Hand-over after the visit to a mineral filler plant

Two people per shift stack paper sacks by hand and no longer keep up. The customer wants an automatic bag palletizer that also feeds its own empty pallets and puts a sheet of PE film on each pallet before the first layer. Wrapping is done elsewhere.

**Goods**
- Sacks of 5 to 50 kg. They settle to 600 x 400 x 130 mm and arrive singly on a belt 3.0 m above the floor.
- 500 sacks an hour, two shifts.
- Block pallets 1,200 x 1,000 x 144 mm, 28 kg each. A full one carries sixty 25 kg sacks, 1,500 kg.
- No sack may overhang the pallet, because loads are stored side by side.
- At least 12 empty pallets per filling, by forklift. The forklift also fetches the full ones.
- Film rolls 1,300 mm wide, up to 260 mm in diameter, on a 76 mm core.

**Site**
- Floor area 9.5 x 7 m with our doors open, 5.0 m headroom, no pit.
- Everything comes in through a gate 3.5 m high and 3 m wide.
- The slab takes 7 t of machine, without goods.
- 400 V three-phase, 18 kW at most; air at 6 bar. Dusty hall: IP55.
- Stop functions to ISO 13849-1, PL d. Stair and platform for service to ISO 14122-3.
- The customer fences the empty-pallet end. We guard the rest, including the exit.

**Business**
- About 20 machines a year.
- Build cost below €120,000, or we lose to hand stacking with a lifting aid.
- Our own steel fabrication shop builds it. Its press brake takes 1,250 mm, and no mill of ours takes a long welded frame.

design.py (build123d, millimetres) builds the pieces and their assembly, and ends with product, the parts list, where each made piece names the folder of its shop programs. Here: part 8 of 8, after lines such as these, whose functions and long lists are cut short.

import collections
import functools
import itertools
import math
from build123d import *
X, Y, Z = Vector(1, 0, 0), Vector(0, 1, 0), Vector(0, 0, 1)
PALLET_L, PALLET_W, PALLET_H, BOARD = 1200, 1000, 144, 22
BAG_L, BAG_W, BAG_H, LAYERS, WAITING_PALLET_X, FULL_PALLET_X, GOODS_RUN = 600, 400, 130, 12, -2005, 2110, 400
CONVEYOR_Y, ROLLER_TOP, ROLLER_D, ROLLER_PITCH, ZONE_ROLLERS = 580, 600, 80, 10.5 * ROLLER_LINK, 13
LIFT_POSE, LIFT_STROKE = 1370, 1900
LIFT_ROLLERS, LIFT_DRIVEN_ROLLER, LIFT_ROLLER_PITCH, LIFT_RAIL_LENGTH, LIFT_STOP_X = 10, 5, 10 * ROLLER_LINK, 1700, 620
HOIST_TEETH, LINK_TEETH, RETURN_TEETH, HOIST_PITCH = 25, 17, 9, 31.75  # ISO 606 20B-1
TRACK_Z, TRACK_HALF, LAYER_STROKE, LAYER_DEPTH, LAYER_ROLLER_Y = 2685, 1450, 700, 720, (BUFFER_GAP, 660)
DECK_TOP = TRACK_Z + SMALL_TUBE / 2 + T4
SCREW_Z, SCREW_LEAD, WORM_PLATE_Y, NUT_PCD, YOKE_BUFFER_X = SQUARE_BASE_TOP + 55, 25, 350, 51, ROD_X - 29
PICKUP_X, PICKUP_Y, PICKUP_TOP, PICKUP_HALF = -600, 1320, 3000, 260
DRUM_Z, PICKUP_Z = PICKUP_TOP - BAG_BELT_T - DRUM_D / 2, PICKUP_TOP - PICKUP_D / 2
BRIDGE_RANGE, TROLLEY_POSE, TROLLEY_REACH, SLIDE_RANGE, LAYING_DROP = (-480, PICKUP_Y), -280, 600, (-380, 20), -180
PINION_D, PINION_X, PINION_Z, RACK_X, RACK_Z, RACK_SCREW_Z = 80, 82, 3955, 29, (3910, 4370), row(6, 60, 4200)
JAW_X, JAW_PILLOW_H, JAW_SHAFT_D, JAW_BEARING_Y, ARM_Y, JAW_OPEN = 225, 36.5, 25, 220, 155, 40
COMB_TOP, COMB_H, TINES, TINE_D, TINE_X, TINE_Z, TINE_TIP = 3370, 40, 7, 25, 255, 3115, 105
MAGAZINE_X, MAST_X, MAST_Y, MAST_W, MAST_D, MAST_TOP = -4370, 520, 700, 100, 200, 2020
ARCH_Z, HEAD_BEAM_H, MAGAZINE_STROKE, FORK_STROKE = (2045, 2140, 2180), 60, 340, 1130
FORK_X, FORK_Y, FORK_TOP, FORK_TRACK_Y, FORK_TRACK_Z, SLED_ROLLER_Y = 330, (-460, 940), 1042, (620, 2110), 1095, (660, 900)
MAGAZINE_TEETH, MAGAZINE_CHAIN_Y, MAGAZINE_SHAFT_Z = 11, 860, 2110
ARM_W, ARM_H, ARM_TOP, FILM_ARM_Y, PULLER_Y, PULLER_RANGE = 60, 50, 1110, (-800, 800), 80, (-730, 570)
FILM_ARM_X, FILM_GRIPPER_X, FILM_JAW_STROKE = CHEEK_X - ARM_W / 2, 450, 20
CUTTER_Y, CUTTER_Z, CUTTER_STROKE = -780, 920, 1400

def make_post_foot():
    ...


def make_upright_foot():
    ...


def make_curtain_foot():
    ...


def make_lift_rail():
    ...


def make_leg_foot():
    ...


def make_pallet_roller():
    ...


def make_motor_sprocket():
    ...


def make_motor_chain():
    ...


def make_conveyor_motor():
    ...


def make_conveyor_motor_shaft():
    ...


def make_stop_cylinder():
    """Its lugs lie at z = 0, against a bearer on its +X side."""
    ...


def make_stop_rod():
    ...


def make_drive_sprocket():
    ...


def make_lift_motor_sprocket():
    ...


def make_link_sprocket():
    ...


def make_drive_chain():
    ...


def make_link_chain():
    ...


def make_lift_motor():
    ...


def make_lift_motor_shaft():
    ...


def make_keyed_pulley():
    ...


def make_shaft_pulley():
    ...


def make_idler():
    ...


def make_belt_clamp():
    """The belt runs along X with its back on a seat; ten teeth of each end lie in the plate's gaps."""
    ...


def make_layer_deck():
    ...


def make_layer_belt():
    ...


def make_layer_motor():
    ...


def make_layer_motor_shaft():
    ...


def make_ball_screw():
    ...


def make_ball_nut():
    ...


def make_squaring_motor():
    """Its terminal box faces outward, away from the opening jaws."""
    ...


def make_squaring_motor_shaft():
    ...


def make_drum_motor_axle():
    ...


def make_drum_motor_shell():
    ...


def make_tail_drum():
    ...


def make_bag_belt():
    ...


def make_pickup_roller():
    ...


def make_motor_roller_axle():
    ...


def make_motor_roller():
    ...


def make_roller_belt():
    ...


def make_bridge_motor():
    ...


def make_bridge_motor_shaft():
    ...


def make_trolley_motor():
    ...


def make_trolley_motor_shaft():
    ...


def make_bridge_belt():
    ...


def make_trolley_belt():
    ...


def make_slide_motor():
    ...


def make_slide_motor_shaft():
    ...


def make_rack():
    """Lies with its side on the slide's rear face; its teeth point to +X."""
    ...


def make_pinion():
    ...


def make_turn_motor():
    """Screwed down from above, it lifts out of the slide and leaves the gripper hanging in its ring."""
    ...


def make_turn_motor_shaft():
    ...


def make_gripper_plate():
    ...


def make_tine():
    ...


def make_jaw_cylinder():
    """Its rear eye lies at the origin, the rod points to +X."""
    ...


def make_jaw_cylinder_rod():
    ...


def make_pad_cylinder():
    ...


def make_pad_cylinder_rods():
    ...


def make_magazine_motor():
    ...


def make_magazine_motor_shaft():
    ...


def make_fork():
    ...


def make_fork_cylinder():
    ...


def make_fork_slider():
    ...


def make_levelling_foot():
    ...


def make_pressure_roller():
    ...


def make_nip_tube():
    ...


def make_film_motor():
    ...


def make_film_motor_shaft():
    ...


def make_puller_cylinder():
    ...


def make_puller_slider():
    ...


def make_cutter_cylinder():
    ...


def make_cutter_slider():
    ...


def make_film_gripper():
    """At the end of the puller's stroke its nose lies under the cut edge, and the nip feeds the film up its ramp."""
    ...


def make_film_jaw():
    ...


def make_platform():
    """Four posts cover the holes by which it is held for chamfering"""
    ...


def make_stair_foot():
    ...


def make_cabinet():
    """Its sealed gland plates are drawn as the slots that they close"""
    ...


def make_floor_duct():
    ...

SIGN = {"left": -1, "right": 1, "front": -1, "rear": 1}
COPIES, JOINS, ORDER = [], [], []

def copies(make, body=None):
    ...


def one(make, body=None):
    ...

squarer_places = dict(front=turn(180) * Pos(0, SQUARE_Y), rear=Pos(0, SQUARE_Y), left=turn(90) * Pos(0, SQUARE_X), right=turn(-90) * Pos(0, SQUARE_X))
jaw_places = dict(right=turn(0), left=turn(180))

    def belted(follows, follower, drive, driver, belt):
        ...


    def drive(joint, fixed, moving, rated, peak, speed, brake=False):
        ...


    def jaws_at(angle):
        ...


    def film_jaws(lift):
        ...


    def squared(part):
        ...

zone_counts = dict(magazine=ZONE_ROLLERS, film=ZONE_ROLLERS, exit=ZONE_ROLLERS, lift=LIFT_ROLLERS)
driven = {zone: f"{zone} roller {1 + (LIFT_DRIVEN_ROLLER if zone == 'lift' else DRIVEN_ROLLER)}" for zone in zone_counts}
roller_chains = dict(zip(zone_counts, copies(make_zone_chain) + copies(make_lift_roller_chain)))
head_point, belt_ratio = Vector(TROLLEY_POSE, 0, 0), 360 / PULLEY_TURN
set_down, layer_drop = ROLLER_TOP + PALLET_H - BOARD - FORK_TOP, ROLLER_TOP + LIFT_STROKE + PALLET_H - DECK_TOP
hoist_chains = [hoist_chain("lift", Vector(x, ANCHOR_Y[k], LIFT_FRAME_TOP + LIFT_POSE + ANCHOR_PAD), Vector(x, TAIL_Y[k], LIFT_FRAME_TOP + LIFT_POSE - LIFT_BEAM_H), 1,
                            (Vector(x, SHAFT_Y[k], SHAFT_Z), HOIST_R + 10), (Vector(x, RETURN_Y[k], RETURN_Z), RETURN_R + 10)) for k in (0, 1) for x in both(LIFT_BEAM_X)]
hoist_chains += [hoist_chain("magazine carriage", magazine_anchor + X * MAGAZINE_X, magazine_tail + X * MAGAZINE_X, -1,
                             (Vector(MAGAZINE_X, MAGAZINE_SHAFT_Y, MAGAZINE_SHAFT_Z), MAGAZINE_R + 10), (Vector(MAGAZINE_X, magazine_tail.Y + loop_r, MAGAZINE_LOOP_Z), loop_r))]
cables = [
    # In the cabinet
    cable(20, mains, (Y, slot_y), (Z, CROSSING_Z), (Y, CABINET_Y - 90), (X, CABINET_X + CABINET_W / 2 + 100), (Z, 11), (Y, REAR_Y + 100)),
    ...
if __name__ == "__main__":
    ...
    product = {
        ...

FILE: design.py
        "couples": [
            {**belted("cross shaft", make_shaft_pulley, "bridge", make_belt_clamp, one(make_bridge_belt)), "ratio": belt_ratio},
            {**belted("trolley pulley", make_keyed_pulley, "trolley", make_belt_clamp, one(make_trolley_belt)), "ratio": belt_ratio},
            {**belted("layer pulley", make_keyed_pulley, "rear layer plate", make_belt_clamp, one(make_layer_belt)), "ratio": belt_ratio},
            {**belted("front layer plate", make_belt_clamp, "rear layer plate", make_belt_clamp, one(make_layer_belt)), "ratio": 1},
            *[{"follows": f"{label} idler", "drive": "cross shaft", "between": [one(make_idler, f"{label} idler"), pulley], "belt": belt}
              for label, pulley, belt in zip(("left", "right"), copies(make_shaft_pulley), copies(make_bridge_belt))],
            belted("trolley idler", make_idler, "trolley pulley", make_keyed_pulley, one(make_trolley_belt)),
            belted("layer idler", make_idler, "layer pulley", make_keyed_pulley, one(make_layer_belt)),
            {"follows": "pinion", "drive": "slide", "ratio": 360 / (math.pi * PINION_D), "between": [one(make_pinion), one(make_rack)], "unit": True},
            *[{"follows": f"{label} squaring screw", "drive": f"{label} squaring plate", "ratio": 360 / SCREW_LEAD, "unit": True,
               "between": [one(make_ball_screw, f"{label} squaring screw"), one(make_ball_nut, f"{label} squaring plate")]} for label in squarer_places],
            {"follows": "rear lift shaft", "drive": "lift", "ratio": 360 / (HOIST_TEETH * HOIST_PITCH), "cable": True},
            *[belted("front lift shaft", make_link_sprocket, "rear lift shaft", make_link_sprocket, twin) for twin in copies(make_link_chain)],
            *[belted("lift motor", make_lift_motor_sprocket, "rear lift shaft", make_drive_sprocket, twin) for twin in copies(make_drive_chain)],
            {"follows": "magazine sprocket", "drive": "magazine carriage", "ratio": 360 / (MAGAZINE_TEETH * HOIST_PITCH), "cable": True},
            {"follows": "pressure roller", "drive": "nip roller", "between": [one(make_pressure_roller), one(make_nip_tube)], "friction": True},
            *[belted(f"{zone} conveyor motor", make_motor_sprocket, driven[zone], make_pallet_roller, chain_copy) for zone, chain_copy in zip(zone_counts, copies(make_motor_chain))],
            *[belted(name, make_pallet_roller, driven[zone], make_pallet_roller, roller_chains[zone])
              for zone, count in zone_counts.items() for name in (f"{zone} roller {n + 1}" for n in range(count)) if name != driven[zone]],
            belted("tail drum", make_tail_drum, "bag belt", make_drum_motor_shell, one(make_bag_belt)),
            *[belted(f"pickup roller {n + 1}", make_pickup_roller, f"pickup roller {n}", make_pickup_roller if n else make_motor_roller, belt) for n, belt in enumerate(copies(make_roller_belt))],
        ],
        # Forces are the gearbox's torque over the radius of its pulley, pinion or sprocket, or the piston's area at 6 bar.
        "drives": [
            drive("bridge", one(make_bridge_motor), one(make_bridge_motor_shaft), 940, 2400, 2000, True),
            drive("trolley", one(make_trolley_motor), one(make_trolley_motor_shaft), 590, 1450, 1500, True),
            drive("slide", one(make_slide_motor), one(make_slide_motor_shaft), 1625, 4000, 800, True),
            drive("gripper", one(make_turn_motor), one(make_turn_motor_shaft), 40, 80, 180),
            *[drive(f"{label} jaw", one(make_jaw_cylinder, f"{label} jaw cylinder"), one(make_jaw_cylinder_rod, f"{label} jaw rod"), 140, 185, 200) for label in jaw_places],
            drive("pad", one(make_pad_cylinder), one(make_pad_cylinder_rods), 360, 480, 400),
            drive("rear layer plate", one(make_layer_motor), one(make_layer_motor_shaft), 1470, 2500, 600, True),
            *[drive(f"{label} squaring plate", case, one(make_squaring_motor_shaft, f"{label} squaring screw"), 1000, 1700, 200) for label, case in zip(squarer_places, copies(make_squaring_motor))],
            drive("lift", one(make_lift_motor), one(make_lift_motor_shaft), 21000, 32000, 200, True),
            drive("magazine carriage", one(make_magazine_motor), one(make_magazine_motor_shaft), 6400, 9600, 100, True),
            drive("forks", one(make_fork_cylinder), one(make_fork_slider), 600, 750, 400),
            drive("nip roller", one(make_film_motor), one(make_film_motor_shaft), 15, 27, 420),
            drive("puller", one(make_puller_cylinder), one(make_puller_slider), 470, 590, 300),
            *[drive(f"{label} film jaw", case, one(make_film_jaw, f"{label} film jaw"), 180, 225, 200) for label, case in zip(("left", "right"), copies(make_film_gripper))],
            drive("cutter", one(make_cutter_cylinder), one(make_cutter_slider), 235, 290, 1000),
            *[drive(driven[zone], case, one(make_conveyor_motor_shaft, f"{zone} conveyor motor"), 85, 130, 350) for zone, case in zip(zone_counts, copies(make_conveyor_motor))],
            *[drive(f"{zone} stop", case, one(make_stop_rod, f"{zone} stop"), 940, 1170, 300) for zone, case in zip(("film", "lift"), copies(make_stop_cylinder))],
            drive("bag belt", one(make_drum_motor_axle), one(make_drum_motor_shell), 12, 20, 500),
            drive("pickup roller 0", one(make_motor_roller_axle), one(make_motor_roller), 2.5, 6, 950),
        ],
        "tools": [
            {"on": one(make_gripper_plate), "at": list(head_point + Z * (TINE_Z + BAG_H / 2)), "payload_kg": 50},
            {"on": one(make_lift_rail), "at": [0, 0, ROLLER_TOP + LIFT_POSE], "payload_kg": 1500},
            {"on": one(make_fork), "at": [MAGAZINE_X, 0, FORK_TOP], "payload_kg": 420},
            *[{"on": one(make_layer_deck, f"{label} layer plate"), "at": [0, SIGN[label] * PALLET_W / 4, DECK_TOP], "payload_kg": 125} for label in ("front", "rear")],
        ],
        # Supply: 400 V three-phase and earth, 40 A, 5 x 10 mm2, through the isolator and two safety contactors in series to six breakers, and from them to the drives:
        # 20 A on 4 mm2 for the lift; 13 A on 1.5 mm2 for each pair of servo drives and for each four small inverters.
        # 24 V, 20 A from the power supply, which has its own breaker before the contactors, then through its 5 A fuses: PLC with operator panel, field modules and valve terminals;
        # safety controller; servo brakes and filter fan; motor roller. The last two each have their own terminals on the strip.
        # Air at 6 bar: service unit, then the two valve terminals. Each cylinder has two hoses, drawn as one
        # One fieldbus line runs from the PLC through all 17 drives, and one two-channel line from the safety controller through their safe-torque-off inputs.
        # Bridge, trolley, slide, turn: one servo drive each (6 A, 18 A peak) on a common DC link with a 1 kW braking resistor;
        # a hybrid cable of 4 x 1.5 mm2 with brake and encoder pairs, by way of the junction box. Their absolute encoders give the travel limits.
        # Lift: 7.5 kW inverter with a 1 kW braking resistor; 4 x 4 mm2 with the brake's pair, and an encoder cable.
        # Layer plates, four squaring plates, bag belt, four conveyors, magazine, film feed: one 1.5 kW inverter each; 4 x 1.5 mm2 with pairs for brake, encoder and protector.
        # Layer plates and magazine have a braking resistor each too.
        # Pallet and stack eyes, proximity switches, pressure switch, reed switches of forks, puller and cutter: field modules. Bag eye and the gripper's reed switches: terminal strip, then PLC.
        # Earth: 10 mm2 from the supply cable to the earth bar, and from there to cabinet, both its doors, tower, both conveyors, magazine and film unit; each motor by its own cable.
        # Stop buttons (the operator panel's too), guard locks, light curtain and its two muting eyes: terminal strip, then safety controller. That shuts the twin dump valve by a cable of its own,
        # lets the drives brake for 0.5 s, then takes their torque and drops both contactors; the spring brakes fall in, and check valves keep the jaws shut.
        "cables": hoist_chains + cables,
        # Chains and belts are laid round their wheels and then closed
        "order": ORDER,
        "show": [
            # Fetch a bag; the lift brings the pallet up, and the magazine sets its stock down
            {"move": {"bridge": PICKUP_Y, "gripper": 90, "lift": LIFT_STROKE - LIFT_POSE, "magazine carriage": set_down, "next pallet": set_down, "pallet stock": set_down,
                      "puller": PULLER_RANGE[0], **film_jaws(FILM_JAW_STROKE)}, "seconds": 0.8},
            {"move": {"trolley": PICKUP_X - TROLLEY_POSE, **jaws_at(JAW_OPEN), "bag belt": 450, "pickup roller 0": 820, "nip roller": 45}, "seconds": 0.3},
            {"move": {"slide": PICKUP_Z - TINE_Z, "magazine carriage": -MAGAZINE_STROKE, **film_jaws(0)}, "seconds": 0.3},
            {"move": {**jaws_at(0), "pad": 90, "forks": FORK_STROKE / 2}, "seconds": 0.3},
            {"move": {"slide": 0, "forks": FORK_STROKE}, "seconds": 0.3},
            # Carry it over the layer, turn it and lay it at a rear corner; the film is drawn over the waiting pallet and cut
            {"move": {"bridge": (PALLET_W - BAG_L) / 2, "trolley": BAG_W - TROLLEY_POSE, "gripper": 180, "magazine carriage": PALLET_H - MAGAZINE_STROKE,
                      "puller": PULLER_RANGE[1], "nip roller": 1900}, "seconds": 0.9},
            {"move": {"slide": LAYING_DROP, "forks": FORK_STROKE / 2}, "seconds": 0.3},
            {"move": {**jaws_at(JAW_OPEN), "pad": 0, "forks": 0, "cutter": CUTTER_STROKE}, "seconds": 0.4},
            {"move": {"slide": 0, "magazine carriage": PALLET_H + set_down, **film_jaws(FILM_JAW_STROKE)}, "seconds": 0.3},
            # Square the layer, and let it down onto the pallet
            {"move": {**squared(1), "magazine carriage": 0, "pallet stock": -PALLET_H, "cutter": 0}, "seconds": 0.5},
            {"move": {"rear layer plate": LAYER_STROKE, **jaws_at(0)}, "seconds": 0.6},
            {"move": {"layer": layer_drop}, "seconds": 0.2},
            {"move": {**squared(0), "lift": 0, "layer": layer_drop + LIFT_POSE - LIFT_STROKE, "bridge": 0, "trolley": 0, "gripper": 0}, "seconds": 0.8},
            {"move": {"rear layer plate": 0, **film_jaws(0)}, "seconds": 0.5},
        ],
        "carries": [{"on": copies(make_pallet_roller)[-LIFT_ROLLERS:], "newtons": 15000}, {"on": copies(make_layer_deck), "newtons": 2500},
                    {"on": copies(make_tine), "newtons": 500}, {"on": copies(make_fork), "newtons": 4200}, {"on": copies(make_platform), "newtons": 1500}],
        "stands": False,
        # The floor's anchors belong to the site, and are left out
        "mounted": [name for foot in (make_post_foot, make_upright_foot, make_leg_foot, make_levelling_foot, make_curtain_foot, make_stair_foot, make_floor_duct, make_cabinet) for name in copies(foot)],
        "spec": {"grams": 5_500_000, "volts": 400, "watts": 18000, "ip": 55},
    }
